Hi, we need a cassette lift for our wafer inspection station. It takes one open 200 mm cassette (SEMI E1: 25 slots at 6.35 mm, the first 25.4 mm above its seat). It brings any slot to the station's handling blade, which reaches in from the rear, 290 mm above the lift's mounting face. Operators come to the front carrying the cassette with the wafers on edge. The blade needs them lying flat, and they mustn't be jolted on the way. The station must know that a cassette is seated and which slots are full.

A full cassette weighs about 2 kg; design for 3.5 kg, with at least twice the lifting force it needs. We want each slot within 0.1 mm, the cassette level within 0.3 mm over 200, end to end in 15 seconds, and no dropping when the power fails. It bolts down with three M8 screws: one at front centre, two 185 mm behind it and 168 apart. The deck is open between them and on behind the rear pair. With the cassette home you have 290 mm of width, 325 of depth, 260 below the mounting face and 580 above it, wherever the lift stands. One fitter lifts it in, so 13 kg at most. Some stations have two tracks at the loading port that finish the loading movement as the lift goes down: one 105 mm left of centre and 30 wide, one 98 mm right and 12 wide. Others have none. The station supplies one two-phase stepper driver (24 V, 3 A a phase), 12 V, 5 V, covers and the emergency stop. It stands in cleanroom air blowing down at 20 to 25 °C, so keep the drive's wear below the wafers.

We'll build about 300 a year. It's a middle-priced product: cost counts, but not ahead of the wafers. We're a machine shop that buys in sand castings, and there's no money for dies or moulds.

**Design reasoning**

## What the blade and the cassette ask for

Slot 25 lies 25.4 + 24 × 6.35 = 177.8 mm above the seat. To meet a blade at 290 mm, the seat must travel from 112 to 265 mm above the mounting face. I give it 90.5 to 282.5 mm between the limit sensors: 192 mm of travel, with 1.5 mm more to a soft stop at each end.

I rate the lift for 4 kg. With about 4.7 kg of moving parts, that is 8.7 kg, or 85 N.

## Laying the wafers flat with one driver

| Option | Verdict |
|---|---|
| Operator tips the cassette onto a fixed platform | Nothing controls the speed; wafers can be jolted |
| Motorised tilt | Needs a second driver; the station has one |
| Hand-swung cradle, pivoted at the platform's front | Chosen: one hinge, and the tracks can close it |

The cradle swings out 90° at the top of travel. There its pivot stands 22.5 mm above the sensor hood, and the rods that carry the cassette pass 21 mm over it.

When tracks close the cradle on the way down, its cross bar turns beside the hood and top angle, which stand 25 mm from the pivot. Square-edged, its upper corner would sweep √(17.5² + 19²) = 25.8 mm and hit them. Bevelled, it sweeps 24.2 mm.

The cassette's H-bar drops between two locators. It is 102 mm behind the pivot and 25.5 mm below it, so its path leans atan(25.5/102) = 14°. The locator walls slope 15°.

A spring yoke with a dashpot links cradle and platform. It is shortest at 44° of swing, where its springs are longest. They therefore pull the cradle towards whichever end is nearer, and the dashpot cushions both arrivals. It uses 16 mm of a 20 mm stroke.

## Where the drive fits

A drive beside the platform fails on width: 290 − 243 leaves 47 mm, and a size 23 motor is 56 mm across. So the drive hangs below the base as a cartridge: flange, two legs and bottom plate. A tubular column rises from it to the platform.

A motor in line under the screw would reach about 295 mm below the mounting face. A 2:1 belt lets it stand beside the screw instead, and the lowest point is 230 mm down.

## Screw, nut and guide

| Drive | Step | Power off |
|---|---|---|
| Belt lift, 24-tooth pulley of 2 mm pitch | 48/200 = 0.24 mm: too coarse | Falls |
| Ball screw | Fine | Runs back; needs a brake |
| Acme screw 12.7 × 2.54 | 2.54/400 = 0.00635 mm | Holds |

One slot is exactly 1,000 steps. The lead angle is 4°, so friction of 0.07 holds the load; acetal on steel gives more.

The motor gives 0.25 N m at 900 rpm. Doubled by the belt, less 0.05 N m of nut drag, at a quarter efficiency: 2π × 0.45 × 0.25 / 0.00254 = 278 N. I rate it at 260 N after belt losses. Speed is 450 × 2.54 / 60 = 19 mm/s.

A second, sprung nut takes up thread play. Two 698 bearings at the foot carry the screw; its top runs free inside the column.

For guidance I weigh two 12 mm shafts against one 12 mm profile rail. With the cradle out, the cassette's 40 N acts about 180 mm in front of the screw that holds it up and the cradle's 27 N about 175 mm: 12 N m. Two shafts pinned 250 mm apart would tilt about 0.5 mm over 200 under the operator's hands. A rail screwed along a 19.5 × 30.5 mm leg tilts about 0.06 mm from the leg's bending. Its two blocks, 35 mm apart, see 12/0.035 = 343 N each against a 2.84 kN rating.

## Knowing what is there

A reflective sensor in the hood looks at the wafers' front edges through a 10 mm window. A through-beam would need arms in the cradle's path. All 25 slots pass the beam, the last with 4 mm of travel to spare. A paddle between the cassette and a microswitch reports seating. Two slotted sensors mark the ends of travel, each adjustable by ±1 mm.

## Pieces, materials and processes

Without dies, nearly everything is milled or turned. Aluminium keeps the mass down: the 243 × 234 × 5 platform blank weighs 0.77 kg, against 2.2 in steel.

| Pieces | Material | Process and what it asks |
|---|---|---|
| Base | A356 | Sand-cast, then milled; 1° draft. From solid, the 192 × 291 × 42.5 blank would weigh 6.4 kg, much of it cut away for the openings |
| Uprights, legs, flange, plates, cradle blocks | 6061-T6, black anodised | Milled; inside corners suit the cutter |
| Top angle, hood | 6061-T6 | Sawn from angle and channel, drilled |
| Column | 6061-T6 tube, 48.3 × 10 | Sawn, bored for the nuts, milled seat |
| Bearing housing | 6061-T6 | Turned; bore, spigot and flange face in one chucking |
| Flag, yoke straps | 5052-H32 | Laser-cut; the flag bent once |
| Roller bar | 6061-T6 | Laser-cut with its two hand slots; edges then rounded to 1 mm |
| Lead screw, pins, rods, ball studs | Stainless 303 | Turned; cassette contacts polished |
| Nuts, rollers; locators, paddle | Acetal | Turned; milled |
| Guide sleeves, roller spacer | Brass | Turned |
| Springs | Stainless 304 | Coiled |
| Lower bumper | Urethane | Cut from sheet |

Bought: motor, belt, pulleys, rail and blocks, bearings, plastic bushes, dashpot, switch, optical sensors, connectors and screws.

## Order of assembly

1. Lock the bearings on the screw, add the housing and screw it to the bottom plate.
2. Fit pulley, motor and belt, then legs, rail and blocks.
3. Run the column with its nuts onto the screw; add carriage plate, flag, limit sensors and flange.
4. Lower the cartridge into the base. Add uprights, then the top angle with its sensor and board.
5. Fit head plate, levelling posts and platform.
6. Lower on the cradle with its pivot blocks attached, and screw them from below. Hook on the damper.
7. Wire, fit the hood, level, set the limits.

## Check against the brief

| Target | Verdict |
|---|---|
| Every slot to the blade at 290 mm | Met: 112 to 265 needed, 90.5 to 282.5 available |
| Wafers on edge to flat | Met: 90° swing |
| No jolts | Dashpot fitted; to be tested |
| Cassette and slot sensing | Provided; to be tested |
| Slot within 0.1 mm | Step 0.006; the screw's lead tolerance and growth with heat must be worked out before release; screw error to be tested |
| Level 0.3 over 200 mm | Posts turn on a 0.5 mm thread, one flat being 0.17 over 200; to be tested |
| 3.5 kg, twice the force | Met at 4 kg: 260/85 = 3.1 |
| 15 s end to end | Met: 192/19 = 10 s, about 11 with ramps |
| No drop without power | Met: self-locking |
| 290 × 325 mm | Met: 259 × about 296, with the wires at the front |
| 260 below, 580 above | Met: 230 and 551.5 at the top stop |
| 13 kg | About 11 kg estimated; to be weighed |
| Three M8, two tracks | 9 mm holes at 185 and 168 mm, and rollers 26 and 9.5 wide, centred 104.5 left and 97.8 right, fit; the cartridge's legs and bottom plate, 107 mm wide, hang between the rear screws; closing on the tracks to be tested |
| 24 V, 3 A driver | Met: 2.8 A |
| Drive wear below wafers | Met: screw, belt and rail end at least 55 mm below the lowest wafer |
| 300 a year without dies | No dies: met, with one sand casting and the rest made from stock or bought; machine hours for 300 not worked out yet |
| Middle price | Not costed; needed before release |

What stays open or needs care:

- The cradle has no latch or sensor of its own. A station without tracks must allow descent only while the cassette switch is closed. Otherwise the hood's edge levers the cradle up with an estimated 200 N, and against a trapped hand the drive can push up to its 550 N stall thrust. That can crush a hand, and so can closing on the tracks: a light curtain in front of the swung-out cradle must cut the motor's power when someone reaches in. It stands outside the lift's 325 mm of depth, so the station must carry it; the buyer has yet to agree, and it adds cost.
- The cradle has pinch points; two labels warn of them. Labels keep no finger out, and fixed guards find no room: the bar all but touches the hood, and a rod comes down where the yoke has been. So the roller bar runs on 40 mm past the rods' ends and has a slot there for each hand, 70 × 28 mm. The slots end 15 mm inside the tracks, and at the lower stop they stand 32 mm above the hood. Whoever lets go can still be pinched: a guard, or a change to bar and yoke, has still to be settled with the buyer.
- The bar clears the hood by only 0.8 mm, so the pivot's position matters. Play in the screw holes between them can add up to over 1 mm; further dowels or a setting gauge must take it out, and neither is in the model yet.
- Hurrying the cradle may raise the dashpot's force from about 143 to 300 N; to be tested, once its maker has given the force it may take.
- The base's thick front corners need their own risers and chills.

Guarding the swung-out cradle is missed as it stands: the model has no curtain. The cradle reaches 166 mm in front of the hood; how far before it the curtain must stand, and how fast the motor must stop, have to be worked out with the buyer before release.

design.py (build123d, millimetres) builds the pieces and their assembly, and ends with product, the parts list, where each made piece names the folder of its shop programs. Its other words: bodies: what moves as one, the first standing still; joins: how the copies of a body hold; joints: a tree, each at 0 in the pose drawn; after: joints that move first; stops: copies that meet at the end of a range; loops: pins that close a linkage; couples: gears, screws, belts and cables; followers: pushed along until they touch; springs: their two ends; order: each copy with the way it comes from, and how far; show: about six seconds of the product at work; stands: false if it is held, hung or bolted down; mounted: what a wall, door or bench holds; along: threaded on before the wire is fixed; part_of: the larger machine; in_place: wound, tied or threaded where it sits; carries: the load of its use; yearly: how many are made in a year; spec: the ratings, loads, sizes and flows of such a product; lead: screwed in along its way; drives: what moves each axis; tools: tool points with their payload; harnesses: wires and cables with their ends, holds and runs, cut to length; tolerances: datums, sizes and fits that matter, by piece. Part 1 of 4:

FILE: design.py
"""Indexer lift for one open cassette of 200 mm wafers, with a swing-out loading cradle."""
import functools
import math

from build123d import *


UP, DOWN, RIGHT, LEFT, BACK, FRONT = (0, 0, 1), (0, 0, -1), (1, 0, 0), (-1, 0, 0), (0, 1, 0), (0, -1, 0)
SIDES = (-1, 1)
ON = (Align.CENTER, Align.CENTER, Align.MIN)
UNDER = (Align.CENTER, Align.CENTER, Align.MAX)

PITCH = {1.6: 0.35, 2: 0.4, 2.5: 0.45, 3: 0.5, 4: 0.7, 5: 0.8, 6: 1}
CLEAR = {2: 2.2, 2.5: 2.9, 3: 3.4, 4: 4.5, 5: 5.5, 6: 6.6, 8: 9}
COUNTERBORE = {2.5: 5.3, 3: 6, 4: 8, 6: 11}
CAP_HEAD = {1.6: (3, 1.5), 2: (3.8, 1.5), 2.5: (4.5, 2), 3: (5.5, 2.5), 4: (7, 3), 5: (8.5, 4), 6: (10, 5)}  # ISO 4762: diameter, key
BUTTON_HEAD = {4: (7.6, 2.2, 2.5)}  # ISO 7380: diameter, height, key
PAN_HEAD = {2.5: (5, 2.1), 3: (5.6, 2.4)}  # ISO 7045: diameter, height
FLAT_HEAD, FLAT_KEY = 2.24, {3: 2, 4: 2.5}  # ISO 10642: head diameter over thread diameter; key
SHOULDER = {5: (4, 5, 9, 4), 6: (5, 9.5, 10, 4.5)}  # shoulder screws: thread, its length, head diameter, head height
WASHER = {3: (3.2, 7, 0.5), 4: (4.3, 9, 0.8), 5: (5.3, 10, 1)}  # ISO 7089: bore, diameter, thickness
LOCK_WASHER, LOCK_WASHER_SPLIT = (4.1, 7.6, 0.9), 0.3  # DIN 127 M4, pressed flat
THIN_NUT = {3: (5.5, 1.5), 8: (13, 4)}  # ISO 4035: across flats, height
LARGE_WASHER = {3: (3.2, 9, 0.8), 4: (4.3, 12, 1)}  # ISO 7093
DOWEL_D, DOWEL_L, DOWEL_SEAT, DOWEL_HOLE_L = 4, 12, 6.5, 7  # ISO 2338 m6; pressed so deep; blind holes are reamed so deep
DOWEL_TIGHT, DOWEL_SLIP = DOWEL_D - 0.02, DOWEL_D + 0.02

# ---- Base casting; y from its machined front face
BASE_Z, BASE_T, BASE_HALF, BASE_D, BASE_DRAFT, BASE_EDGE_R = 236, 38, 86, 291, 1, 1.5
BASE_OUTLINE = [(88, -4), (88, 55), (95, 112), (96, 228), (88, BASE_D)]  # right half
BASE_OPENING = [(17, 36.5), (72, 103), (72, 122), (56.5, 130), (56.5, 154), (66, 162), (66, 206), (56.5, 214), (56.5, 265)]  # right half
BASE_WINDOW = [(22, 8), (74.5, 8), (74.5, 53), (77.5, 58), (77.5, 71), (57, 71), (22, 29.5)]  # the wall is thicker where the upright's screws go in
BASE_CORNER_R, WINDOW_R, BASE_SIDE_R = 6, 8, 200
FRONT_MOUNT_Y, SIDE_MOUNT, FOOT_D, FOOT_H, FOOT_R = 16, (84, 201), 20, 2.5, 1.5  # three feet, each with an M8 bolt to the host
MOUNTS = [(0, FRONT_MOUNT_Y), *((s * SIDE_MOUNT[0], SIDE_MOUNT[1]) for s in SIDES)]
FRONT_SEAT_D, POCKET_W, POCKET_FLOOR, POCKET_DRAFT, POCKET_R, POCKET_LIP_R = 27, 25, 19, 3, 4, 4
MOUNT_T, SPOT_FACE_D = 17.5, 18
COVER_HOLES = [(s * 77, y) for s in SIDES for y in (256, 279)]  # M6, for the host
PAD_D, PAD_H, CAST_STOCK = 20, 2, 3
BASE_CHAMFER = 0.5  # on the milled edges that a hand or a wire meets
WIRE_GROOVE_ENDS, WIRE_GROOVE_W, WIRE_GROOVE_DEPTH = [(5, 43), (33, 15)], 8, 8

# ---- Uprights, top angle and sensor hood
UPRIGHT_T, UPRIGHT_D, FRAME_H, ANGLE_T = 15.5, 51, 254, 6
FRAME_HALF, FRAME_TOP = BASE_HALF + UPRIGHT_T, BASE_Z + FRAME_H
UPRIGHT_SCREWS, UPRIGHT_SINK = [(9.5, 30), (25.5, 8.5), (41.5, 30)], 6  # y, z
ANGLE_SCREW_Y = (13.5, 37.5)
ANGLE_SCREWS = [(s * (BASE_HALF + UPRIGHT_T / 2), y) for s in SIDES for y in ANGLE_SCREW_Y]
SIGHT_HOLE_X, SIGHT_HOLE_DROP, SIGHT_HOLE_D = -69, 11, 3
HOOD_L, HOOD_H, HOOD_T = 259, 25.4, 3
HOOD_POST_D, HOOD_POST_L = 8, 26
HOOD_POSTS = [(s * 75.5, UPRIGHT_D / 2) for s in SIDES]
HOOD_TOP = FRAME_TOP + HOOD_POST_L + HOOD_T
MAP_HEAD_AT, MAP_HEAD_AIM, MAP_HEAD_PITCH = (-40, 10.5), -15, 20  # aimed at the wafers' centre, through the hood and the cradle bar's notch
BEAM_X, BEAM_H, BEAM_HOLE_D = -4, 16, 10  # from the holder's screws; all 25 slots pass this height
BEAM_HOLE_X = MAP_HEAD_AT[0] + BEAM_X / math.cos(math.radians(MAP_HEAD_AIM)) - (UPRIGHT_D - HOOD_T / 2 - MAP_HEAD_AT[1]) * math.tan(math.radians(MAP_HEAD_AIM))
HOLDER_W, HOLDER_Y, HOLDER_FOOT_T, HOLDER_WALL_T, HOLDER_H = 30, (-3.5, 19), 6.5, 10, 24.5
BARREL_D, BARREL_L, BARREL_Y, LENS_D = 8, 30, 4, 4.5
BARREL_BORE, BARREL_SCREW_Y = BARREL_D + 0.03, HOLDER_Y[1] - HOLDER_WALL_T / 2
MAP_HEAD_SCREWS = [tuple(Vector(MAP_HEAD_AT) + Vector(s * MAP_HEAD_PITCH / 2, 0).rotate(Axis.Z, MAP_HEAD_AIM))[:2] for s in SIDES]
BOARD_T, STANDOFF_AF, STANDOFF_L = 1.6, 5.5, 12
MAP_BOARD_AT, MAP_BOARD_SIZE = (30, UPRIGHT_D / 2), (48, 36)
STANDOFFS = [(x, y) for x in (10.5, 32) for y in (13, 38)]

# ---- Drive cartridge; x and y from the column's axis
COLUMN_Y = 178
FLANGE_Z, FLANGE_T, FLANGE_HALF, FLANGE_Y, FLANGE_CORNER, FLANGE_BORE = BASE_Z + BASE_T + PAD_H, 10, 68, (-52, 79), 16, 63
FLANGE_NOTCH_X, FLANGE_NOTCH_Y, FLANGE_RELIEF = -55.5, (-13.5, 12), 2.5
FLANGE_SCREWS = [(s * 62, y) for s in SIDES for y in (-35.5, 49.5)]
PADS = [(x, COLUMN_Y + y) for x, y in FLANGE_SCREWS]
LEG_X, LEG_Y, LEG_L = (34, 53.5), (-11, 19.5), 253.5
LEG_Z = FLANGE_Z - LEG_L
LEG_END_SCREWS = [(48, -4), (40, 13)]
LEG_DOWELS = [(39, -5), (49, 14)]  # set the rail to the lead screw
LEG_SCREWS, LEG_SINK = [(s * x, y) for s in SIDES for x, y in LEG_END_SCREWS], 2.5
BOTTOM_T, BOTTOM_Y, BOTTOM_NOTCH, KEY_HOLE_D = 9.5, (-34, 82), (25.5, -10.5), 3.5
BOTTOM_Z = LEG_Z - BOTTOM_T
CUTTER_R = 3.2  # inside corners of milled outlines

# ---- Miniature 12 profile rail and its two ball blocks
RAIL_EDGE_H = 1.5  # the leg's reference edge
RAIL_X, RAIL_L, RAIL_W, RAIL_H, RAIL_WAIST, RAIL_PITCH, RAIL_SINK = 40, 275, 12, 8, 10, 25, 4.5
RAIL_HOLES = [RAIL_PITCH * (k + 0.5) for k in range(RAIL_L // RAIL_PITCH)]
RAIL_SCREWS = [z for z in RAIL_HOLES if z > LEG_Z]
BLOCK_H, BLOCK_GAP, BLOCK_W, BLOCK_L, BLOCK_STEEL_L, BLOCK_THREAD = 13, 3, 27, 34.7, 21.7, 3.5
BLOCK_HOLES = [(s * 10, t * 7.5) for s in SIDES for t in SIDES]

# ---- Lead screw and its foot bearing
HOUSING_FLANGE_D, HOUSING_FLANGE_T, HOUSING_D, HOUSING_H, HOUSING_CIRCLE = 43, 5, 27, 18.5, 35
HOUSING_LIP_D, HOUSING_SPIGOT_D, HOUSING_RECESS = 15.5, 22, 2
HOUSING_GAP, HOUSING_SINK = 0.5, 2  # the flange stays off the plate, so that its screws clamp the outer rings
BEARING_BORE, BEARING_D, BEARING_W, BEARING_SHIELD, SHIELD_SINK = 8, 19, 6, (11.5, 16.5), 0.3  # 698
SPACER_D, SPACER_L, SPACER_BAND, FINE_PITCH = 11, 3.5, 0.02, 1
BEARING_PLAY = 0.06  # the pair's end play as fitted; the inner spacer is shorter by so much, and the lock nut takes it up
BEARING_Z = (SPACER_L - HOUSING_RECESS, 2 * SPACER_L + BEARING_W - HOUSING_RECESS)  # over the bottom plate
SCREW_Z = LEG_Z + BEARING_Z[1] + BEARING_W  # the screw's shoulder
SCREW_D, SCREW_ROOT, LEAD, SCREW_TURNS, FLANK, ROOT_W = 12.7, 9.7, 2.54, 99, 14.5, 0.8  # 1/2-10 Acme
NUT_MAJOR, NUT_MINOR, NUT_LEAD_IN = 13.1, 10.2, 1.6  # 1/2-10 Acme, inside
PILOT_D, PILOT_L, CENTRE_D = 9.2, 1.5, 4  # leads the nuts on and takes the lathe's centre
JOURNAL_L, LOCK_THREAD_L, RELIEF_D, RELIEF_W = 20.5, 4.5, 6.4, 1.6
SHAFT_D, SHAFT_FLAT = 6.35, 0.5  # both pulley seats

# ---- Belt stage and NEMA 23 motor
BELT_PITCH, BELT_TEETH, BELT_W, BELT_BACK, BELT_LAND, BELT_Z = 2, 90, 6, 0.376, 0.254, 8
BELT_TOOTH = [(0.2, 0.65), (0.55, 0)]  # half a tooth: along the belt, depth
SCREW_TEETH, MOTOR_TEETH, BELT_CENTRES = 48, 24, 53.45
PULLEY_FACE, PULLEY_HUB_D, PULLEY_HUB_L, PULLEY_FLANGE_D, PULLEY_SCREW_Z = 7, 15, 6.5, 19, 7.5
SCREW_FOOT, SCREW_RELIEF = BELT_Z - PULLEY_FACE / 2 - SCREW_Z, (LOCK_THREAD_L - JOURNAL_L, LOCK_THREAD_L + RELIEF_W - JOURNAL_L)
GROOVE_DEPTH, GROOVE_MOUTH, GROOVE_FLOOR = 0.75, 1.3, 0.9
MOTOR_S, MOTOR_HOLES, MOTOR_HOLE_D, MOTOR_PILOT, MOTOR_PILOT_H, MOTOR_SHAFT_L, MOTOR_FLAT_L = 56.4, 47.14, 5.1, 38.1, 1.6, 21, 15
MOTOR_FLANGE_T, MOTOR_STATOR_Z, MOTOR_L, MOTOR_LABEL, MOTOR_LABEL_X = 5, (9.5, 43), 54, (13, 27), -14
MOTOR_PAD_W, MOTOR_PAD_T, BELT_TAKE_UP, PULLEY_PASS_D = 66, 6.5, 1, 24
MOTOR_Z = LEG_Z + MOTOR_PAD_T
MOTOR_SCREWS = [(s * MOTOR_HOLES / 2, t * MOTOR_HOLES / 2) for s in SIDES for t in SIDES]

# ---- Column, sprung split nut and carriage
COLUMN_Z, COLUMN_D, COLUMN_L, COLUMN_FLAT = 97, 48.3, 245, 18.5
COLUMN_WALL, COLUMN_CIRCLE = 10, 38  # thick-walled tube
COLUMN_BORE = COLUMN_D - 2 * COLUMN_WALL
NUT_SEAT_D, NUT_SEAT_L = 30.5, 40  # bored true to the outside, for both nuts
KEY_SCREW_Z, KEY_SCREW_R = 26.5, 23.9
NUT_FLANGE_D, NUT_FLANGE_T, NUT_NOSE_D, NUT_NOSE_L, NUT_PILOT_L, NUT_NECK_D, NUT_NECK_L = 46, 5, 26, 14, 3, 17, 14
NUT_SPRING_D, NUT_SPRING_WIRE, NUT_SPRING_L, NUT_SPRING_FREE = 22, 1.8, 17, 25
FOLLOWER_L, FOLLOWER_NECK_L, KEYWAY_W, KEYWAY_R = 15, 5, 3.2, 11
FOLLOWER_Z = COLUMN_Z + NUT_PILOT_L + NUT_SPRING_L
BUMPER_T, BUMPER_D, BUMPER_BORE = 2, 8, 19
BEAD_D, BEAD_L, BUMPER_SEAT_D = 20.6, 0.8, 19.6  # the lower bumper is stretched over a bead on the nut
BUMPER_GROOVE = (BEAD_L - NUT_NOSE_L, BUMPER_T - NUT_NOSE_L)
CARRIAGE_TOP, CARRIAGE_T, CARRIAGE_LEFT, CARRIAGE_ARM_H, CARRIAGE_H = 119, 6, -19, 38, 68
CARRIAGE_BOSS_X = (-16, 25.5)  # runs on to the ball blocks and stiffens the arm
CARRIAGE_Y = COLUMN_Y + LEG_Y[0] - BLOCK_H  # its back, on the blocks
BLOCK_Z = (-17, -52)  # from the carriage plate's top
BLOCK_SCREWS, BLOCK_SINK = [(RAIL_X + x, z + dz) for z in BLOCK_Z for x, dz in BLOCK_HOLES], 3
COLUMN_SCREW_Z, COLUMN_SINK = -11, 4
COLUMN_SCREWS = [(s * 10, COLUMN_SCREW_Z) for s in SIDES]
COLUMN_DOWELS = [(s * 11, COLUMN_SCREW_Z + s * 7) for s in SIDES]  # keep the column upright on the plate
FLAG_T, FLAG_BEND_R, FLAG_Z, FLAG_H, FLAG_REACH, FLAG_SCREW_Z = 1, 1, 78, 22, 10, (9, 18)
OVERTRAVEL = 1.5
LIFT_DOWN = LEG_Z + HOUSING_H - (COLUMN_Z - NUT_NOSE_L - BUMPER_T)
LIFT_UP = FLANGE_Z - BUMPER_T - CARRIAGE_TOP
LIFT_LOW, LIFT_LOAD = LIFT_DOWN + OVERTRAVEL, LIFT_UP - OVERTRAVEL  # where the limit sensors stop it
SLOT_PITCH = 6.35  # SEMI E1 cassette for 200 mm wafers

# ---- Limit sensors; sizes from the light beam, on the board's back
LIMIT_X, LIMIT_Y = -36.5, 156.5
LIMIT_BACK, FLAG_BACK = COLUMN_Y + LEG_Y[0] - LIMIT_Y, LIMIT_Y + FLAG_T / 2 - (CARRIAGE_Y - CARRIAGE_T)
LIMIT_Z = (FLAG_Z + LIFT_LOW, FLAG_Z + FLAG_H + LIFT_LOAD)
LIMIT_BOARD_W, LIMIT_BOARD_SPAN, LIMIT_HOLE_Y, LIMIT_HOLE_Z, LIMIT_RELIEF = 19.5, (-9, 19), 7, (-6, 12), (2.5, 13)
LIMIT_SCREW_X, LIMIT_SCREW_Z, LIMIT_FOOT_T, LIMIT_FOOT_L, LIMIT_BRACKET_H, LIMIT_RIB = -12.5, sum(LIMIT_HOLE_Z) / 2, 3, 16.5, 24, (8.5, 6)
LIMIT_KEY_X, LIMIT_KEY_W, LIMIT_KEY_L, LIMIT_KEY_H, LIMIT_SET = -5.5, 5, 15, 1.5, 1  # the bracket's key slides in the leg, to set the trip height
LIMIT_GROOVE_DEPTH, LIMIT_SEAT_Z = LIMIT_KEY_H + 0.5, (LIMIT_Z[0] + LIMIT_SCREW_Z, LIMIT_Z[1] - LIMIT_SCREW_Z)
FORK_W, FORK_T, FORK_H, FORK_GAP, FORK_FLOOR, FORK_PINS = 13, 6, 11, 5, 3, 10
PLUG_W, PLUG_H, PLUG_SPAN, HEADER_L, PIN_PITCH = 8, 6.5, (6, 19), 3, 2.54
HEADER_KEY_W, HEADER_KEY_L, HEADER_KEY_T = 5, 7, 1.2  # the plug goes on one way only

# ---- Head plate and platform; the platform's y from its front edge
HEAD_Z, HEAD_T, HEAD_HALF, HEAD_Y = COLUMN_Z + COLUMN_L, 3.5, 54, (-59, 49)
POST_AF, POST_L = 9.5, 10.5
JACK_D, JACK_PITCH, JACK_L, JACK_GAP, JACK_RELIEF_D, JACK_RELIEF_W = 6, 0.5, 3.6, 0.7, 5.3, 1.1  # each post screws 0.5 up or down in the head plate, and the screw under it locks it
POST_Z = HEAD_Z + HEAD_T + JACK_GAP
POSTS = [(s * 48.5, y) for s in SIDES for y in (-53.5, 43.5)]
PLATFORM_Y, PLATFORM_HALF, PLATFORM_D, PLATFORM_T, POST_SINK = 56, 121.5, 234, 5, 2.6
PLATFORM_Z = POST_Z + POST_L + LARGE_WASHER[3][2]
DECK_Z, AXIS_Y = PLATFORM_Z + PLATFORM_T, COLUMN_Y - PLATFORM_Y
FRONT_NOTCH, REAR_NOTCH = (133, 43.5, 8), (124, 13.5, 11)  # width, depth, radius
YOKE_CUT, YOKE_CUT_R = [(100, 31.5), (100, 120), (102, 123), (102, 164)], 6.5
SPARE_HOLES = [(s * x, 219.5) for s in SIDES for x in (67.5, 84.5)]  # closed by set screws
LOCATOR_L, LOCATOR_W, LOCATOR_H, LOCATOR_WEB, LOCATOR_END, LOCATOR_LEAD, LOCATOR_PITCH, H_BAR_W = 62, 10.5, 5.5, 3, 6, 1.5, 37, 6.5
LOCATOR_SLOPE, LOCATOR_LAND = 15, 0.4  # the H-bar leaves the groove on an arc about the cradle's pivot
LOCATOR_Y = (H_BAR_W + LOCATOR_W) / 2
LOCATOR_SCREWS = [(s * LOCATOR_PITCH / 2, t * LOCATOR_Y) for s in SIDES for t in SIDES]

# ---- Cassette paddle and its microswitch; sizes from the paddle's pin
PADDLE_X, PADDLE_DROP, PADDLE_W, PADDLE_SPAN, PADDLE_CORNER, PADDLE_SLOPE, PADDLE_PLAY = -47.5, 3, 9, (-28, 4), 2.5, 5, 0.3
PADDLE_SINK, PADDLE_SWING = 0.5, 5.5  # it is flush with the deck at 4 degrees; the rest is overtravel
PADDLE_TOE, PADDLE_TAIL, PADDLE_UNDER, PADDLE_SCREW_X, PADDLE_SCREW_L, PADDLE_PIN_D, PADDLE_PIN_L = -31.5, 9, -1, -20, 12, 2.5, 20
PADDLE_EYE_D, CLEVIS_EYE_D = PADDLE_PIN_D + 0.1, PADDLE_PIN_D - 0.02
PADDLE_TAIL_TOP = PADDLE_DROP - PADDLE_TAIL * math.sin(math.radians(PADDLE_SWING))
PADDLE_Z = PLATFORM_Z - PADDLE_DROP
CLEVIS_X, CLEVIS_HALF, CLEVIS_Z, CLEVIS_FLOOR, CLEVIS_END = (-6, 24), 12, (-7.5, PADDLE_DROP), -4, 13  # hangs from the platform, clear of the head plate
CLEVIS_TAB_X, CLEVIS_TAB_Z, CLEVIS_SCREWS = 15.5, -2.5, [(20, s * LOCATOR_Y) for s in SIDES]
CHEEK_L, CHEEK_T, CHEEK_TOP, CHEEK_R = 15, 5, -4.5, 2.6
GUARD_X, GUARD_Z = (-32, -8), -5.5  # the front ear runs on beside the paddle
SWITCH_X, SWITCH_Z = -15, -11
SWITCH_L, SWITCH_H, SWITCH_T, SWITCH_FOOT, SWITCH_PITCH, SWITCH_PINS, SWITCH_PIN_L = 12.8, 6.5, 5.8, 1.5, 6.5, 5.08, 3.5
LEVER_HINGE, LEVER_L, LEVER_W, LEVER_LIFT = (5.4, 5.3), 10.8, 3.2, 12.5
LEVER_TIP = LEVER_HINGE[1] + LEVER_L * math.sin(math.radians(LEVER_LIFT)) + 0.15

# ---- Cradle; y and z from its pivot axis
PIVOT_Y, PIVOT_H, TILT = 76, 25.5, 90
PIVOT_Z = DECK_Z + PIVOT_H
PIVOT_BLOCK_T, PIVOT_BLOCK_BACK, PIVOT_BLOCK_TOP, PIVOT_BLOCK_CORNER, PIVOT_SCREW_Y = 11, 11.5, 10, 6.5, (-12, 5.5)
PIVOT_BLOCK_X = PLATFORM_HALF - PIVOT_BLOCK_T / 2
PIN_D = 9.5
BUSH_BORE, BUSH_D, BUSH_L, BUSH_FLANGE_D, BUSH_FLANGE_T = 8, 10, 10, 15, 1
PIN_SEAT_D, PIN_JOURNAL_D, PIN_L = PIN_D + 0.03, BUSH_BORE - 0.04, PIVOT_BLOCK_T + BUSH_L + 1  # both diameters are ground
SIDE_X, SIDE_T, SIDE_Y, SIDE_Z = 98.5, 25, (14.5, 43.5), (-24.5, 18.5)
TONGUE_T, TONGUE_R = 10.8, 5.5
TONGUE_FRONT, BAR_BEVELS = -11, (5.5, 2.5)  # the bar stands back and is bevelled below and above, so that it swings clear of the stops, the hood and the angle
BAR_T, BAR_Z, BAR_NOTCH, BAR_GROOVE_X, BAR_GROOVE_DEPTH, BAR_SCREW_Z = 6.5, (-17.5, 19), (78, 23.5), (52.5, 70.5), 3, (-8.5, 8.5)
BAR_SCREWS = [(s * (SIDE_X + TONGUE_T / 2), z) for s in SIDES for z in BAR_SCREW_Z]
STOP_Y, STOP_SPACER = -15.5, (3.2, 6, 5)  # swung right out, the bar lands on two screw heads
STOP_SCREWS = [(s * (SIDE_X + TONGUE_T / 2), PIVOT_Y - PLATFORM_Y + STOP_Y) for s in SIDES]
MOUNT_W, MOUNT_Y, MOUNT_SCREW_Y, MOUNT_PITCH, ROD_SINK = 12, (2, 36), 30, 21, 4.5
MOUNT_Z = sum(SIDE_Z) / 2
MOUNT_SCREW_Z = [MOUNT_Z + s * MOUNT_PITCH / 2 for s in SIDES]
THICK_X, THICK_Y, THICK_D, THICK_FOOT, THICK_L = 76.5, 11, 25, -22, 224
THIN_X, THIN_Z, THIN_D, THIN_L, THIN_SCREW_Y, REST_SCREW_Y = 115, -18, 9.5, 190.5, (21, 37), 170
THIN_SOCKET_D = THIN_D + 0.03
BALL_D, BALL_REACH, STUD_D, STUD_SEAT, STUD_SEAT_D, STUD_SCREW_SEAT = 9.5, 12, 5, 4, 5.5, 2
BALL_STUDS = [(94, 45), (104, 90), (199.5, 0)]  # y, lean inward from upright
ROLLER_BAR_L, ROLLER_BAR_H, ROLLER_BAR_T, ROLLER_SCREW_PITCH = 173, 25, 3, 12.5
GRIP_H, GRIP_SLOT, GRIP_AT, GRIP_R, GRIP_EDGE_R = 40, (70, 28), (40, 28), 10, 1  # the bar runs on past the rods, with a slot for each hand between the tracks
ROLLER_Z = THICK_FOOT + THICK_L - ROLLER_BAR_H / 2
SADDLE_Y, SADDLE_HALF, SADDLE_REACH, SADDLE_EAR_Y = (-26, -8.5), 10, 15.5, -5  # from the thick rod's axis
WIDE_D, WIDE_W, WIDE_R, WIDE_Y, WIDE_AXLE, WIDE_SPACER = 44.5, 26, 7, -17.5, (6, 20), (9, 5)
HUB_BEARING_D, HUB_BEARING_W, HUB_SHIELD, HUB_PRESS, ROLLER_PLAY = 13, 5, (8.2, 11.4), 0.06, 0.3  # two 686 bearings in the wide roller
HUB_BEARING_Z = (0, WIDE_AXLE[1] - WIDE_SPACER[1] - HUB_BEARING_W - ROLLER_PLAY)
NARROW_D, NARROW_W, NARROW_R, NARROW_Y, NARROW_AXLE = 47, 9.5, 3.5, -11.5, (5, 6)
LABEL_T, WARNING_LABEL, PINCH_LABEL, PINCH_LABEL_AT = 0.2, (115, 16), (25, 25), (63, 3.5)

# ---- Over-centre spring yoke of two straps, with a dashpot; its own y runs from the cradle's lug through the trunnion
LUG_R, LUG_ANGLE, LUG_X, LUG_FRONT, LUG_FOOT_T, LUG_EAR_T, EYE_R = 41, -66, (101, 122), 17, 5, 7, 4
LUG_PIN = (LUG_R * math.cos(math.radians(LUG_ANGLE)), LUG_R * math.sin(math.radians(LUG_ANGLE)))
LUG_SCREWS = [(104.5, 22), (104.5, 39)]
TRUNNION_Y, TRUNNION_Z, TRUNNION_PLAY = 213, 333, 0.2
HANGER_X, HANGER_Y, HANGER_DROP, HANGER_SCREWS = (72, 102), (-29, 9), 9, [(95.5, -22.5), (95.5, 3)]
YOKE_X, YOKE_W, YOKE_HALF, STRAP_T, STRAP_PLAY, STRAP_SLOT_L = 117.5, 10, 13, 2, 0.3, 32
NOSE_L, NOSE_BACK, EYE_T, EYE_L, YOKE_PIN = 47, 10, 5.6, 20, (5, 6)
NOSE_EYE_D, NOSE_SCREW_Y = YOKE_PIN[0] + 0.1, NOSE_L - NOSE_BACK / 2
TRUNNION_X = [x + s * (BUSH_FLANGE_T + TRUNNION_PLAY) - YOKE_X for x, s in zip(HANGER_X, SIDES)]
TRUNNION_L, TRUNNION_SEAT = TRUNNION_X[1] - TRUNNION_X[0], 8.5  # a steel pin, pressed flush into the damper block, runs in two bushes
DAMPER_X, DAMPER_Y, DAMPER_HALF, SPRING_POST_Y, SPRING_POST_DEPTH = (TRUNNION_X[1], 6), (-29, 9), YOKE_HALF - STRAP_PLAY, -25, 8
SLEEVE_BORE, SLEEVE_D, SLEEVE_L = 3.1, 5, STRAP_T + 2 * STRAP_PLAY  # guides each strap by its slot
DASHPOT_D, DASHPOT_Y, DASHPOT_ROD_D, DASHPOT_AF = 8, (-35, 11.5), 3, 10
CROSS_HEAD_W, CROSS_HEAD_BORE = 12, DASHPOT_ROD_D + 0.1
ROD_END_Y, ROD_SCREW_Y, THRUST_SCREW_L = 0.5, -3, 8  # the rod pushes on a screw behind it; the one at its side only draws it out again
YOKE_SPARE = 1  # stroke that is left with the cradle on its stop screws, so that the yoke takes no hand's force
SPRING_D, SPRING_WIRE, SPRING_COILS, SPRING_FREE, SPRING_Z, SPRING_SCREW_Z = 4.5, 0.6, 48, 39, 19, 20
HOOK_REACH = (3 + SPRING_WIRE) / 2


def lug_to_trunnion(tilt):
    """From the lug's pin to the trunnion, with the cradle swung out by tilt."""
    return Vector(0, TRUNNION_Y - PIVOT_Y, TRUNNION_Z - PIVOT_Z) - Vector(0, *LUG_PIN).rotate(Axis.X, tilt)


YOKE_L = lug_to_trunnion(0).length
YOKE_SLOPE = math.degrees(math.asin(lug_to_trunnion(0).Z / YOKE_L))
YOKE_GAP = lug_to_trunnion(TILT).length - YOKE_L
YOKE_STROKE = YOKE_L + LUG_R - math.hypot(TRUNNION_Y - PIVOT_Y, TRUNNION_Z - PIVOT_Z)
CROSS_HEAD_Y = DASHPOT_Y[1] + YOKE_GAP + YOKE_SPARE + CROSS_HEAD_W / 2
STRAP_PITCH = round(YOKE_L - NOSE_SCREW_Y + CROSS_HEAD_Y)
STRAP_SLOT_END = math.ceil(SPRING_POST_Y - CROSS_HEAD_Y + YOKE_GAP + YOKE_SPARE)
SPRING_Y = (SPRING_POST_Y - HOOK_REACH, CROSS_HEAD_Y + HOOK_REACH)
SPRING_L = SPRING_Y[1] - SPRING_Y[0]

# ---- What holds the wires
CLIP_BASE, CLIP_T, CLIP_BORE, TRUNK_CLIP_BORE, CLIP_WALL, CLIP_W = (12, 19), 1.2, 4, 6, 0.8, 7
TIE_W, TIE_T, TIE_HEAD = 2.5, 1, (5, 3.6, 4.7)
COLUMN_TIE_Z, COLUMN_TIE_TURN, COLUMN_TIE_HEAD, COLUMN_BUNDLE = (331, 228, 138), -14, 65, 3.4
MOTOR_TIE_Z, MOTOR_TIE_TURN, MOTOR_TIE_HEAD, MOTOR_BUNDLE = 55, 62, -150, 3.8
SIGNAL_PINS, SIGNAL_PLUG_L, MARKER_L = (6, 2), 14, 8
POWER_PINS, POWER_PITCH, POWER_PLUG, POWER_NOSE_L = (3, 2), 4.2, (13.8, 9.6, 11), 9


# ---- Features that many pieces share

def seats(points, way):
    """Places on a face that looks along way."""
    return [Plane(origin=point, z_dir=way).location for point in points]


def level(points, z):
    return [(x, y, z) for x, y in points]


def circle(diameter, count, z, start=90):
    return [(p.position.X, p.position.Y, z) for p in PolarLocations(diameter / 2, count, start).local_locations]


def both_halves(half):
    return half + [(-x, y) for x, y in reversed(half)]


def slab(x, y, z, mode=Mode.ADD):
    """A box between limits."""
    with Locations((sum(x) / 2, sum(y) / 2, sum(z) / 2)):
        Box(abs(x[1] - x[0]), abs(y[1] - y[0]), abs(z[1] - z[0]), mode=mode)


def about(width):
    return -width / 2, width / 2


def turned(diameter, start, end, mode=Mode.ADD):
    """A step of a turned piece, along z."""
    with Locations((0, 0, start)):
        Cylinder(diameter / 2, end - start, align=ON, mode=mode)


def drilled(points, way, diameter, depth):
    with Locations(*seats(points, way)):
        Cylinder(diameter / 2, depth, align=UNDER, mode=Mode.SUBTRACT)


def tapped(points, way, thread, depth):
    """Blind threads, with the core hole three pitches deeper."""
    drilled(points, way, thread, depth)
    drilled(points, way, thread - PITCH[thread], depth + 3 * PITCH[thread])


def reamed(points, way, diameter, depth):
    """Blind, with the drilled hole going on under the reamer."""
    drilled(points, way, diameter, depth)
    drilled(points, way, round(diameter - 0.2, 1), depth + 0.5)


def counterbored(points, way, thread, through, sink):
    drilled(points, way, CLEAR[thread], through)
    drilled(points, way, COUNTERBORE[thread], sink)


def countersunk(points, way, thread, through, hole=None):
    radius = FLAT_HEAD * thread / 2
    drilled(points, way, hole or CLEAR[thread], through)
    with Locations(*seats(points, way)), Locations((0, 0, 1)):
        Cone(1, radius + 1, radius, align=UNDER, mode=Mode.SUBTRACT)


def rims(part, end):
    """The round edges at one end along z (0: the lowest, -1: the highest), smallest first."""
    return part.edges().filter_by(GeomType.CIRCLE).group_by(Axis.Z)[end].sort_by(SortBy.RADIUS)


def hexagon(across_flats, start, end, mode=Mode.ADD):
    with BuildSketch(Plane.XY.offset(start), mode=Mode.PRIVATE) as section:
        RegularPolygon(across_flats / 2, 6, major_radius=False)
    extrude(section.sketch, amount=end - start, mode=mode)


def mirrored(part):
    with BuildPart() as other:
        add(part)
        mirror(about=Plane.YZ, mode=Mode.REPLACE)
    return other.part


# ---- Frame

def base_casting():
    """Before its feet, pads and seats are milled; drafted both ways from the underside."""
    top = BASE_T + PAD_H + CAST_STOCK
    with BuildPart() as openings:
        with BuildSketch() as windows:
            Polygon(*BASE_WINDOW, align=None)
            fillet(windows.vertices(), WINDOW_R)
            mirror(about=Plane.YZ)
        with BuildSketch() as well:
            Polygon(*both_halves(BASE_OPENING), align=None)
            fillet(well.vertices(), BASE_CORNER_R)
        extrude(amount=top, taper=BASE_DRAFT)
    with BuildPart() as pockets:
        with BuildSketch(Plane.XY.offset(BASE_T)):
            with Locations(*[(s * (SIDE_MOUNT[0] + POCKET_W / 2), SIDE_MOUNT[1]) for s in SIDES]):
                SlotCenterToCenter(POCKET_W, POCKET_W + 2 * (BASE_T - POCKET_FLOOR) * math.tan(math.radians(POCKET_DRAFT)))
        extrude(amount=POCKET_FLOOR - BASE_T, taper=POCKET_DRAFT)
        fillet(pockets.edges().group_by(Axis.Z)[0], POCKET_R)
    with BuildPart() as casting:
        with BuildSketch() as outline:
            Polygon(*both_halves(BASE_OUTLINE), align=None)
            fillet(outline.vertices().filter_by_position(Axis.Y, 1, BASE_D - 1), BASE_SIDE_R)
            fillet(outline.vertices().group_by(Axis.Y)[-1], BASE_CORNER_R)
        extrude(amount=BASE_T, taper=BASE_DRAFT)
        add(pockets.part, mode=Mode.SUBTRACT)
        fillet(casting.edges(Select.NEW).filter_by_position(Axis.Z, 0, BASE_T - 1), POCKET_LIP_R)
        fillet(casting.edges().group_by(Axis.Z)[-1].filter_by_position(Axis.Y, 1, BASE_D), BASE_EDGE_R)
        with Locations(*level(MOUNTS, 0)):
            Cone(FOOT_D / 2 - 0.5, FOOT_D / 2, FOOT_H + CAST_STOCK, align=UNDER)
        fillet(casting.edges(Select.LAST).filter_by(GeomType.CIRCLE).group_by(Axis.Z)[-1], FOOT_R)
        with Locations(*level(PADS, BASE_T)):
            Cone(PAD_D / 2 + PAD_H, PAD_D / 2 - CAST_STOCK, top - BASE_T, align=ON)
        with Locations(Location((0, 0, top), (0, 180, 0))):
            add(openings.part, mode=Mode.SUBTRACT)
    return casting.part


def make_base():
    casting, mounts = base_casting(), level(MOUNTS, BASE_T)
    with BuildPart() as base:
        add(casting)
        split(bisect_by=Plane.XY.offset(-FOOT_H), keep=Keep.TOP)
        split(bisect_by=Plane.XY.offset(BASE_T + PAD_H), keep=Keep.BOTTOM)
        slab(about(2 * FRAME_HALF), (-5, 0), (0, BASE_T), Mode.SUBTRACT)
        for s in SIDES:
            slab((s * BASE_HALF, s * FRAME_HALF), (0, UPRIGHT_D), (0, BASE_T), Mode.SUBTRACT)
            tapped([(s * BASE_HALF, y, z) for y, z in UPRIGHT_SCREWS], (s, 0, 0), 6, 12.5)
        chamfer(base.edges().filter_by(Axis.X).group_by(Axis.Y)[0], BASE_CHAMFER)
        with BuildSketch():
            SlotArc(Edge.make_line(*WIRE_GROOVE_ENDS), WIRE_GROOVE_W)
        extrude(amount=WIRE_GROOVE_DEPTH, mode=Mode.SUBTRACT)
        with BuildSketch():
            SlotArc(Edge.make_line(*WIRE_GROOVE_ENDS), WIRE_GROOVE_W + 2 * BASE_CHAMFER)
        extrude(amount=BASE_CHAMFER, taper=45, mode=Mode.SUBTRACT)
        drilled(mounts[:1], UP, FRONT_SEAT_D, BASE_T - MOUNT_T)
        chamfer(base.edges(Select.LAST).filter_by(GeomType.CIRCLE).group_by(Axis.Z)[-1], BASE_CHAMFER)
        drilled(mounts[1:], UP, SPOT_FACE_D, BASE_T - MOUNT_T)
        drilled(mounts, UP, CLEAR[8], BASE_T + FOOT_H)
        chamfer(base.edges().group_by(Axis.Z)[0], BASE_CHAMFER)
        tapped(level(PADS, BASE_T + PAD_H), UP, 5, 12)
        tapped(level(COVER_HOLES, BASE_T), UP, 6, 14)
    return base.part


@functools.cache
def make_right_upright():
    top = FRAME_H - ANGLE_T
    with BuildPart() as upright:
        slab((0, UPRIGHT_T), (0, UPRIGHT_D), (0, top))
        slab((0, UPRIGHT_T), (UPRIGHT_D - ANGLE_T, UPRIGHT_D), (FRAME_H - UPRIGHT_D - 0.3, top), Mode.SUBTRACT)  # rebate for the angle's leg
        counterbored([(UPRIGHT_T, y, z) for y, z in UPRIGHT_SCREWS], RIGHT, 6, UPRIGHT_T, UPRIGHT_SINK)
        tapped([(UPRIGHT_T / 2, y, top) for y in ANGLE_SCREW_Y], UP, 4, 12)
    return upright.part


def make_left_upright():
    return mirrored(make_right_upright())


def make_top_angle():
    with BuildPart() as angle:
        with BuildSketch(Plane.YZ):
            Rectangle(UPRIGHT_D, ANGLE_T, align=(Align.MIN, Align.MAX))
            with Locations((UPRIGHT_D, 0)):
                Rectangle(ANGLE_T, UPRIGHT_D, align=Align.MAX)
        extrude(amount=FRAME_HALF, both=True)
        drilled(level(ANGLE_SCREWS, 0), UP, CLEAR[4], ANGLE_T)
        drilled(level(HOOD_POSTS + STANDOFFS + MAP_HEAD_SCREWS, 0), UP, CLEAR[3], ANGLE_T)
        drilled([(SIGHT_HOLE_X, UPRIGHT_D, -SIGHT_HOLE_DROP)], BACK, SIGHT_HOLE_D, ANGLE_T)
    return angle.part


def make_hood():
    with BuildPart() as hood:
        with BuildSketch(Plane.YZ):
            Rectangle(UPRIGHT_D, HOOD_H, align=(Align.MIN, Align.MAX))
            with Locations((HOOD_T, -HOOD_T)):
                Rectangle(UPRIGHT_D - 2 * HOOD_T, HOOD_H, align=(Align.MIN, Align.MAX), mode=Mode.SUBTRACT)
        extrude(amount=HOOD_L / 2, both=True)
        drilled(level(HOOD_POSTS, 0), UP, CLEAR[3], HOOD_T)
        drilled([(BEAM_HOLE_X, UPRIGHT_D, FRAME_TOP + BEAM_H - HOOD_TOP)], BACK, BEAM_HOLE_D, HOOD_T)
    return hood.part


def make_hood_post():
    with BuildPart() as post:
        turned(HOOD_POST_D, 0, HOOD_POST_L)
        chamfer(post.edges().filter_by(GeomType.CIRCLE), 0.3)
        tapped([(0, 0, 0)], DOWN, 3, 8)
        tapped([(0, 0, HOOD_POST_L)], UP, 3, 8)
    return post.part


def make_head_holder():
    with BuildPart() as holder:
        slab(about(HOLDER_W), HOLDER_Y, (0, HOLDER_FOOT_T))
        slab(about(HOLDER_W), (HOLDER_Y[1] - HOLDER_WALL_T, HOLDER_Y[1]), (0, HOLDER_H))
        drilled([(BEAM_X, HOLDER_Y[1], BEAM_H)], BACK, BARREL_BORE, HOLDER_WALL_T)
        drilled([(BEAM_X, BARREL_SCREW_Y, HOLDER_H)], UP, 3, HOLDER_H - BEAM_H)
        drilled([(s * MAP_HEAD_PITCH / 2, 0, 0) for s in SIDES], DOWN, 3, HOLDER_FOOT_T)
    return holder.part


def make_mapping_head():
    """Emitter and detector share one lens."""
    with BuildPart() as head:
        turned(BARREL_D, 0, BARREL_L)
        chamfer(head.edges().filter_by(GeomType.CIRCLE), 0.4)
        drilled([(0, 0, BARREL_L)], UP, LENS_D, 1.5)
    return head.part


def make_mapping_board():
    with BuildPart() as board:
        with BuildSketch():
            RectangleRounded(*MAP_BOARD_SIZE, 1)
            with Locations(*[(x - MAP_BOARD_AT[0], y - MAP_BOARD_AT[1]) for x, y in STANDOFFS]):
                Circle(1.6, mode=Mode.SUBTRACT)
        extrude(amount=BOARD_T)
    return board.part


def make_standoff():
    with BuildPart() as standoff:
        hexagon(STANDOFF_AF, 0, STANDOFF_L)
        turned(3, 0, STANDOFF_L, Mode.SUBTRACT)
    return standoff.part


# ---- Drive cartridge

def make_drive_flange():
    with BuildPart() as flange:
        with BuildSketch() as outline:
            with Locations((0, sum(FLANGE_Y) / 2)):
                Rectangle(2 * FLANGE_HALF, FLANGE_Y[1] - FLANGE_Y[0])
            chamfer(outline.vertices().group_by(Axis.Y)[-1], FLANGE_CORNER)
            with Locations((FLANGE_NOTCH_X, sum(FLANGE_NOTCH_Y) / 2)):
                RectangleRounded(FLANGE_HALF, FLANGE_NOTCH_Y[1] - FLANGE_NOTCH_Y[0], CUTTER_R, align=(Align.MAX, Align.CENTER), mode=Mode.SUBTRACT)
            Circle(FLANGE_BORE / 2, mode=Mode.SUBTRACT)
        extrude(amount=FLANGE_T)
        chamfer(rims(flange, 0)[-1], FLANGE_RELIEF)  # clears the switch wires at the top of the travel
        drilled(level(FLANGE_SCREWS, FLANGE_T), UP, CLEAR[5], FLANGE_T)
        counterbored(level(LEG_SCREWS, FLANGE_T), UP, 4, FLANGE_T, LEG_SINK)
    return flange.part


def leg_bar(side):
    """A leg with its end threads, from its inner front corner."""
    slab((0, side * (LEG_X[1] - LEG_X[0])), (0, LEG_Y[1] - LEG_Y[0]), (0, LEG_L))
    ends = [(side * (x - LEG_X[0]), y - LEG_Y[0]) for x, y in LEG_END_SCREWS]
    tapped(level(ends, 0), DOWN, 4, 12)
    tapped(level(ends, LEG_L), UP, 4, 12)


def make_rail_leg():
    with BuildPart() as leg:
        leg_bar(1)
        slab((RAIL_X + RAIL_W / 2 - LEG_X[0], LEG_X[1] - LEG_X[0]), (-RAIL_EDGE_H, 0), (0, LEG_L))
        tapped([(RAIL_X - LEG_X[0], 0, z - LEG_Z) for z in RAIL_SCREWS], FRONT, 3, 8)
        reamed([(x - LEG_X[0], y - LEG_Y[0], 0) for x, y in LEG_DOWELS], DOWN, DOWEL_SLIP, DOWEL_HOLE_L)
    return leg.part


def make_sensor_leg():
    with BuildPart() as leg:
        leg_bar(-1)
        with BuildSketch(Plane.XZ), Locations(*[(LIMIT_X + LIMIT_KEY_X + LEG_X[0], z - LEG_Z) for z in LIMIT_SEAT_Z]):
            SlotCenterToCenter(LIMIT_KEY_L + 2 * LIMIT_SET, LIMIT_KEY_W, rotation=90)
        extrude(amount=-LIMIT_GROOVE_DEPTH, mode=Mode.SUBTRACT)
        tapped([(LIMIT_X + LIMIT_SCREW_X + LEG_X[0], 0, z - LEG_Z) for z in LIMIT_SEAT_Z], FRONT, 3, 8)
    return leg.part


def make_bottom_plate():
    with BuildPart() as plate:
        with BuildSketch():
            with Locations((0, sum(BOTTOM_Y) / 2)):
                Rectangle(2 * LEG_X[1], BOTTOM_Y[1] - BOTTOM_Y[0])
            with Locations(BOTTOM_NOTCH):
                RectangleRounded(LEG_X[1], LEG_X[1], CUTTER_R, align=(Align.MIN, Align.MAX), mode=Mode.SUBTRACT)
            Circle(BEARING_SHIELD[1] / 2, mode=Mode.SUBTRACT)
            with Locations((0, BELT_CENTRES)):
                Circle(PULLEY_PASS_D / 2, mode=Mode.SUBTRACT)  # lets the motor's pulley through
        extrude(amount=BOTTOM_T)
        drilled([(0, 0, BOTTOM_T)], UP, HOUSING_SPIGOT_D, HOUSING_RECESS)  # centres the housing; its floor carries the lift's weight
        drilled(level(LEG_SCREWS, BOTTOM_T), UP, CLEAR[4], BOTTOM_T)
        drilled(level(LEG_DOWELS, BOTTOM_T), UP, DOWEL_TIGHT, BOTTOM_T)
        drilled([(x, BELT_CENTRES + y, BOTTOM_T) for x, y in MOTOR_SCREWS], UP, 4, BOTTOM_T)
        drilled(circle(HOUSING_CIRCLE, 3, BOTTOM_T), UP, 3, BOTTOM_T)
        drilled([(0, BOTTOM_Y[0], BELT_Z + PULLEY_SCREW_Z - BOTTOM_Z)], FRONT, KEY_HOLE_D, -BOTTOM_Y[0])  # a key reaches the pulley's set screw
    return plate.part


def make_motor_pad():
    with BuildPart() as pad:
        with BuildSketch():
            Rectangle(MOTOR_PAD_W, MOTOR_S)
            SlotCenterToCenter(BELT_TAKE_UP, MOTOR_PILOT + 0.1, rotation=90, mode=Mode.SUBTRACT)  # NEMA 23 pilot
        extrude(amount=MOTOR_PAD_T)
        drilled(level(MOTOR_SCREWS, MOTOR_PAD_T), UP, CLEAR[4], MOTOR_PAD_T)
    return pad.part


def rail_section(play):
    """The rail's section, its back on y = 0, grown by the play."""
    wide, waist = RAIL_W / 2 + play, RAIL_WAIST / 2 + play
    half = [(wide - 0.4, -RAIL_H - play), (wide, -7.6 - play), (wide, -6.4), (waist, -5.4), (waist, -4.6), (wide, -3.6), (wide, 0)]
    with BuildSketch(mode=Mode.PRIVATE) as section:
        Polygon(*both_halves(half), align=None)
    return section.sketch


def make_rail():
    with BuildPart() as rail:
        extrude(rail_section(0), amount=RAIL_L, dir=UP)
        counterbored([(0, -RAIL_H, z) for z in RAIL_HOLES], FRONT, 3, RAIL_H, RAIL_SINK)
    return rail.part


def make_ball_block():
    with BuildPart() as block:
        slab(about(BLOCK_W), (-BLOCK_H, -BLOCK_GAP), about(BLOCK_STEEL_L))
        slab(about(BLOCK_W - 0.8), (0.5 - BLOCK_H, -BLOCK_GAP), about(BLOCK_L))  # end caps with wipers
        extrude(rail_section(0.05), amount=BLOCK_L, both=True, mode=Mode.SUBTRACT)
        drilled([(x, -BLOCK_H, z) for x, z in BLOCK_HOLES], FRONT, 3, BLOCK_THREAD)
    return block.part


def make_bearing_housing():
    """One H7 bore takes both 698 bearings; the lip clamps their outer rings down on the bottom plate."""
    with BuildPart() as housing:
        turned(HOUSING_SPIGOT_D - 0.04, HOUSING_GAP - HOUSING_RECESS, HOUSING_GAP)
        turned(HOUSING_FLANGE_D, HOUSING_GAP, HOUSING_FLANGE_T)
        chamfer(rims(housing, -1), 0.5)
        turned(HOUSING_D, HOUSING_FLANGE_T, HOUSING_H)
        turned(HOUSING_LIP_D, 0, HOUSING_H, Mode.SUBTRACT)
        turned(BEARING_D, -HOUSING_RECESS, SCREW_Z - LEG_Z, Mode.SUBTRACT)
        chamfer(rims(housing, 0) + rims(housing, -1)[-1:], 0.4)
        counterbored(circle(HOUSING_CIRCLE, 3, HOUSING_FLANGE_T), UP, 3, HOUSING_FLANGE_T, HOUSING_SINK)
    return housing.part


def make_ring(bore, diameter, length):
    """Washers, spacers, bearing rings and the envelope of a coil spring."""
    with BuildPart() as ring:
        turned(diameter, 0, length)
        turned(bore, 0, length, Mode.SUBTRACT)
    return ring.part


def make_bearing_spacer():
    return make_ring(BEARING_BORE + 0.1, SPACER_D, SPACER_L - BEARING_PLAY)


def make_outer_spacer():
    return make_ring(BEARING_SHIELD[1], BEARING_D - 0.1, SPACER_L)


def make_outer_ring(diameter, width, shield):
    """A ball bearing's outer ring with its two shields."""
    with BuildPart() as ring:
        turned(diameter, 0, width)
        turned(shield[0] + 0.1, 0, width, Mode.SUBTRACT)
        drilled([(0, 0, 0)], DOWN, shield[1], SHIELD_SINK)
        drilled([(0, 0, width)], UP, shield[1], SHIELD_SINK)
    return ring.part

def acme_thread(major, minor, turns):
    """One turn of the groove is cut in one lead of bar, and its flanks are repeated along the screw."""
    mouth = ROOT_W / 2 + (major / 2 + 0.3 - minor / 2) * math.tan(math.radians(FLANK))
    with BuildPart() as groove:
        with BuildLine() as path:
            Helix(LEAD, LEAD, major / 2)
        with BuildSketch(Plane.XZ):
            Polygon((minor / 2, -ROOT_W / 2), (major / 2 + 0.3, -mouth), (major / 2 + 0.3, mouth), (minor / 2, ROOT_W / 2), align=None)
        sweep(path=path.line, is_frenet=True)
    with BuildPart() as turn:
        Cylinder(major / 2, LEAD, rotation=(0, 0, 90), align=ON)
        with Locations(*[(0, 0, k * LEAD) for k in (-1, 0, 1)]):
            add(groove.part, mode=Mode.SUBTRACT)
    ends = turn.faces().filter_by(GeomType.PLANE).sort_by(Axis.Z)
    flanks = turn.faces() - ends
    return Solid(Shell([ends[0], *(Pos(Z=k * LEAD) * face for k in range(turns) for face in flanks), Pos(Z=(turns - 1) * LEAD) * ends[-1]]))


def nut_thread(nut_z, start, end):
    """The room for the screw from start to end of a nut that stands at nut_z, in step with the screw's thread."""
    first, last = math.floor((nut_z + start - SCREW_Z) / LEAD - 0.25), math.ceil((nut_z + end - SCREW_Z) / LEAD + 0.25)
    return Pos(Z=SCREW_Z + first * LEAD - nut_z) * acme_thread(NUT_MAJOR, NUT_MINOR, last - first)


def lead_screw_blank(stock=0):
    top = SCREW_TURNS * LEAD
    with BuildPart() as blank:
        turned(SCREW_D, 0, top)
        turned(BEARING_BORE + stock, SCREW_RELIEF[1], 0)  # ground seat of both 698 bearings
        turned(RELIEF_D, *SCREW_RELIEF)
        turned(BEARING_BORE, -JOURNAL_L, SCREW_RELIEF[0])
        chamfer(rims(blank, 0), 0.6)
        turned(SHAFT_D - 0.02, SCREW_FOOT, -JOURNAL_L)
        turned(PILOT_D, top, top + PILOT_L)
        chamfer(rims(blank, 0) + rims(blank, -1), 0.4)
        with Locations((0, 0, top + PILOT_L)):
            Cone(0, CENTRE_D / 2, CENTRE_D / 2 / math.tan(math.radians(30)), align=UNDER, mode=Mode.SUBTRACT)
        slab(about(SHAFT_D), (-SHAFT_D, SHAFT_FLAT - SHAFT_D / 2), (SCREW_FOOT, -JOURNAL_L - 0.5), Mode.SUBTRACT)
    return blank.part


def make_lead_screw():
    blank, thread = lead_screw_blank(), acme_thread(SCREW_D, SCREW_ROOT, SCREW_TURNS)
    with BuildPart() as screw:
        add(blank)
        turned(2 * SCREW_D, 0, SCREW_TURNS * LEAD, Mode.SUBTRACT)
        add(thread)
    return screw.part


def pitch_radius(teeth):
    return teeth * BELT_PITCH / (2 * math.pi)


def belt_path(run, rise):
    """The point that lies run along the belt from the front of the screw's pulley, and rise outside the pitch line."""
    large, small = pitch_radius(SCREW_TEETH), pitch_radius(MOTOR_TEETH)
    wrap = math.acos((small - large) / BELT_CENTRES)
    free = BELT_CENTRES * math.sin(wrap)
    half = large * wrap + free + small * (math.pi - wrap)
    side, run = math.copysign(1, run), abs(run) * half / (BELT_TEETH * BELT_PITCH / 2)
    if run < large * wrap + free:
        angle, straight, radius, centre = min(run / large, wrap), max(run - large * wrap, 0), large + rise, 0
    else:
        angle, straight, radius, centre = math.pi - (half - run) / small, 0, small + rise, BELT_CENTRES
    return side * (radius * math.sin(angle) + straight * math.cos(angle)), centre - radius * math.cos(angle) + straight * math.sin(angle)


def make_belt():
    large, small = pitch_radius(SCREW_TEETH) + BELT_BACK, pitch_radius(MOTOR_TEETH) + BELT_BACK
    lean = math.asin((large - small) / BELT_CENTRES)
    first, second = (large * math.cos(lean), large * math.sin(lean)), (small * math.cos(lean), BELT_CENTRES + small * math.sin(lean))
    tooth = [(-along, depth) for along, depth in reversed(BELT_TOOTH)] + BELT_TOOTH
    inside = [belt_path((k - BELT_TEETH // 2) * BELT_PITCH + along, -BELT_LAND - depth) for k in range(BELT_TEETH) for along, depth in tooth]
    with BuildPart() as belt:
        with BuildSketch():
            with BuildLine():
                ThreePointArc((-first[0], first[1]), (0, -large), first)
                Line(first, second)
                ThreePointArc(second, (0, BELT_CENTRES + small), (-second[0], second[1]))
                Line((-second[0], second[1]), (-first[0], first[1]))
            make_face()
            Polygon(*inside, align=None, mode=Mode.SUBTRACT)
        extrude(amount=BELT_W / 2, both=True)
    return belt.part


def make_pulley(teeth, flanged):
    radius = pitch_radius(teeth) - BELT_LAND
    with BuildPart() as pulley:
        with BuildSketch():
            Circle(radius)
            with PolarLocations(radius, teeth, -90):
                Polygon((0.1, GROOVE_MOUTH / 2), (-GROOVE_DEPTH, GROOVE_FLOOR / 2), (-GROOVE_DEPTH, -GROOVE_FLOOR / 2), (0.1, -GROOVE_MOUTH / 2), align=None, mode=Mode.SUBTRACT)
        extrude(amount=PULLEY_FACE / 2, both=True)
        turned(PULLEY_HUB_D, PULLEY_FACE / 2, PULLEY_FACE / 2 + PULLEY_HUB_L)
        if flanged:
            turned(PULLEY_FLANGE_D, PULLEY_FACE / 2, PULLEY_FACE / 2 + 1)
            turned(PULLEY_FLANGE_D, -PULLEY_FACE / 2 - 1, -PULLEY_FACE / 2)
        Hole(SHAFT_D / 2)
        drilled([(0, -PULLEY_HUB_D / 2, PULLEY_SCREW_Z)], FRONT, 3, PULLEY_HUB_D / 2)
    return pulley.part


def make_motor_flange():
    with BuildPart() as flange:
        with BuildSketch():
            RectangleRounded(MOTOR_S, MOTOR_S, 4.5)
        extrude(amount=MOTOR_FLANGE_T)
        turned(MOTOR_S - 0.4, MOTOR_FLANGE_T, MOTOR_STATOR_Z[0])
        turned(MOTOR_PILOT, -MOTOR_PILOT_H, 0)
        Hole(SHAFT_D / 2 + 0.03)
        drilled(level(MOTOR_SCREWS, MOTOR_FLANGE_T), UP, MOTOR_HOLE_D, MOTOR_FLANGE_T)
    return flange.part


def make_motor_stator():
    with BuildPart() as stator:
        turned(MOTOR_S, *MOTOR_STATOR_Z)
    return stator.part
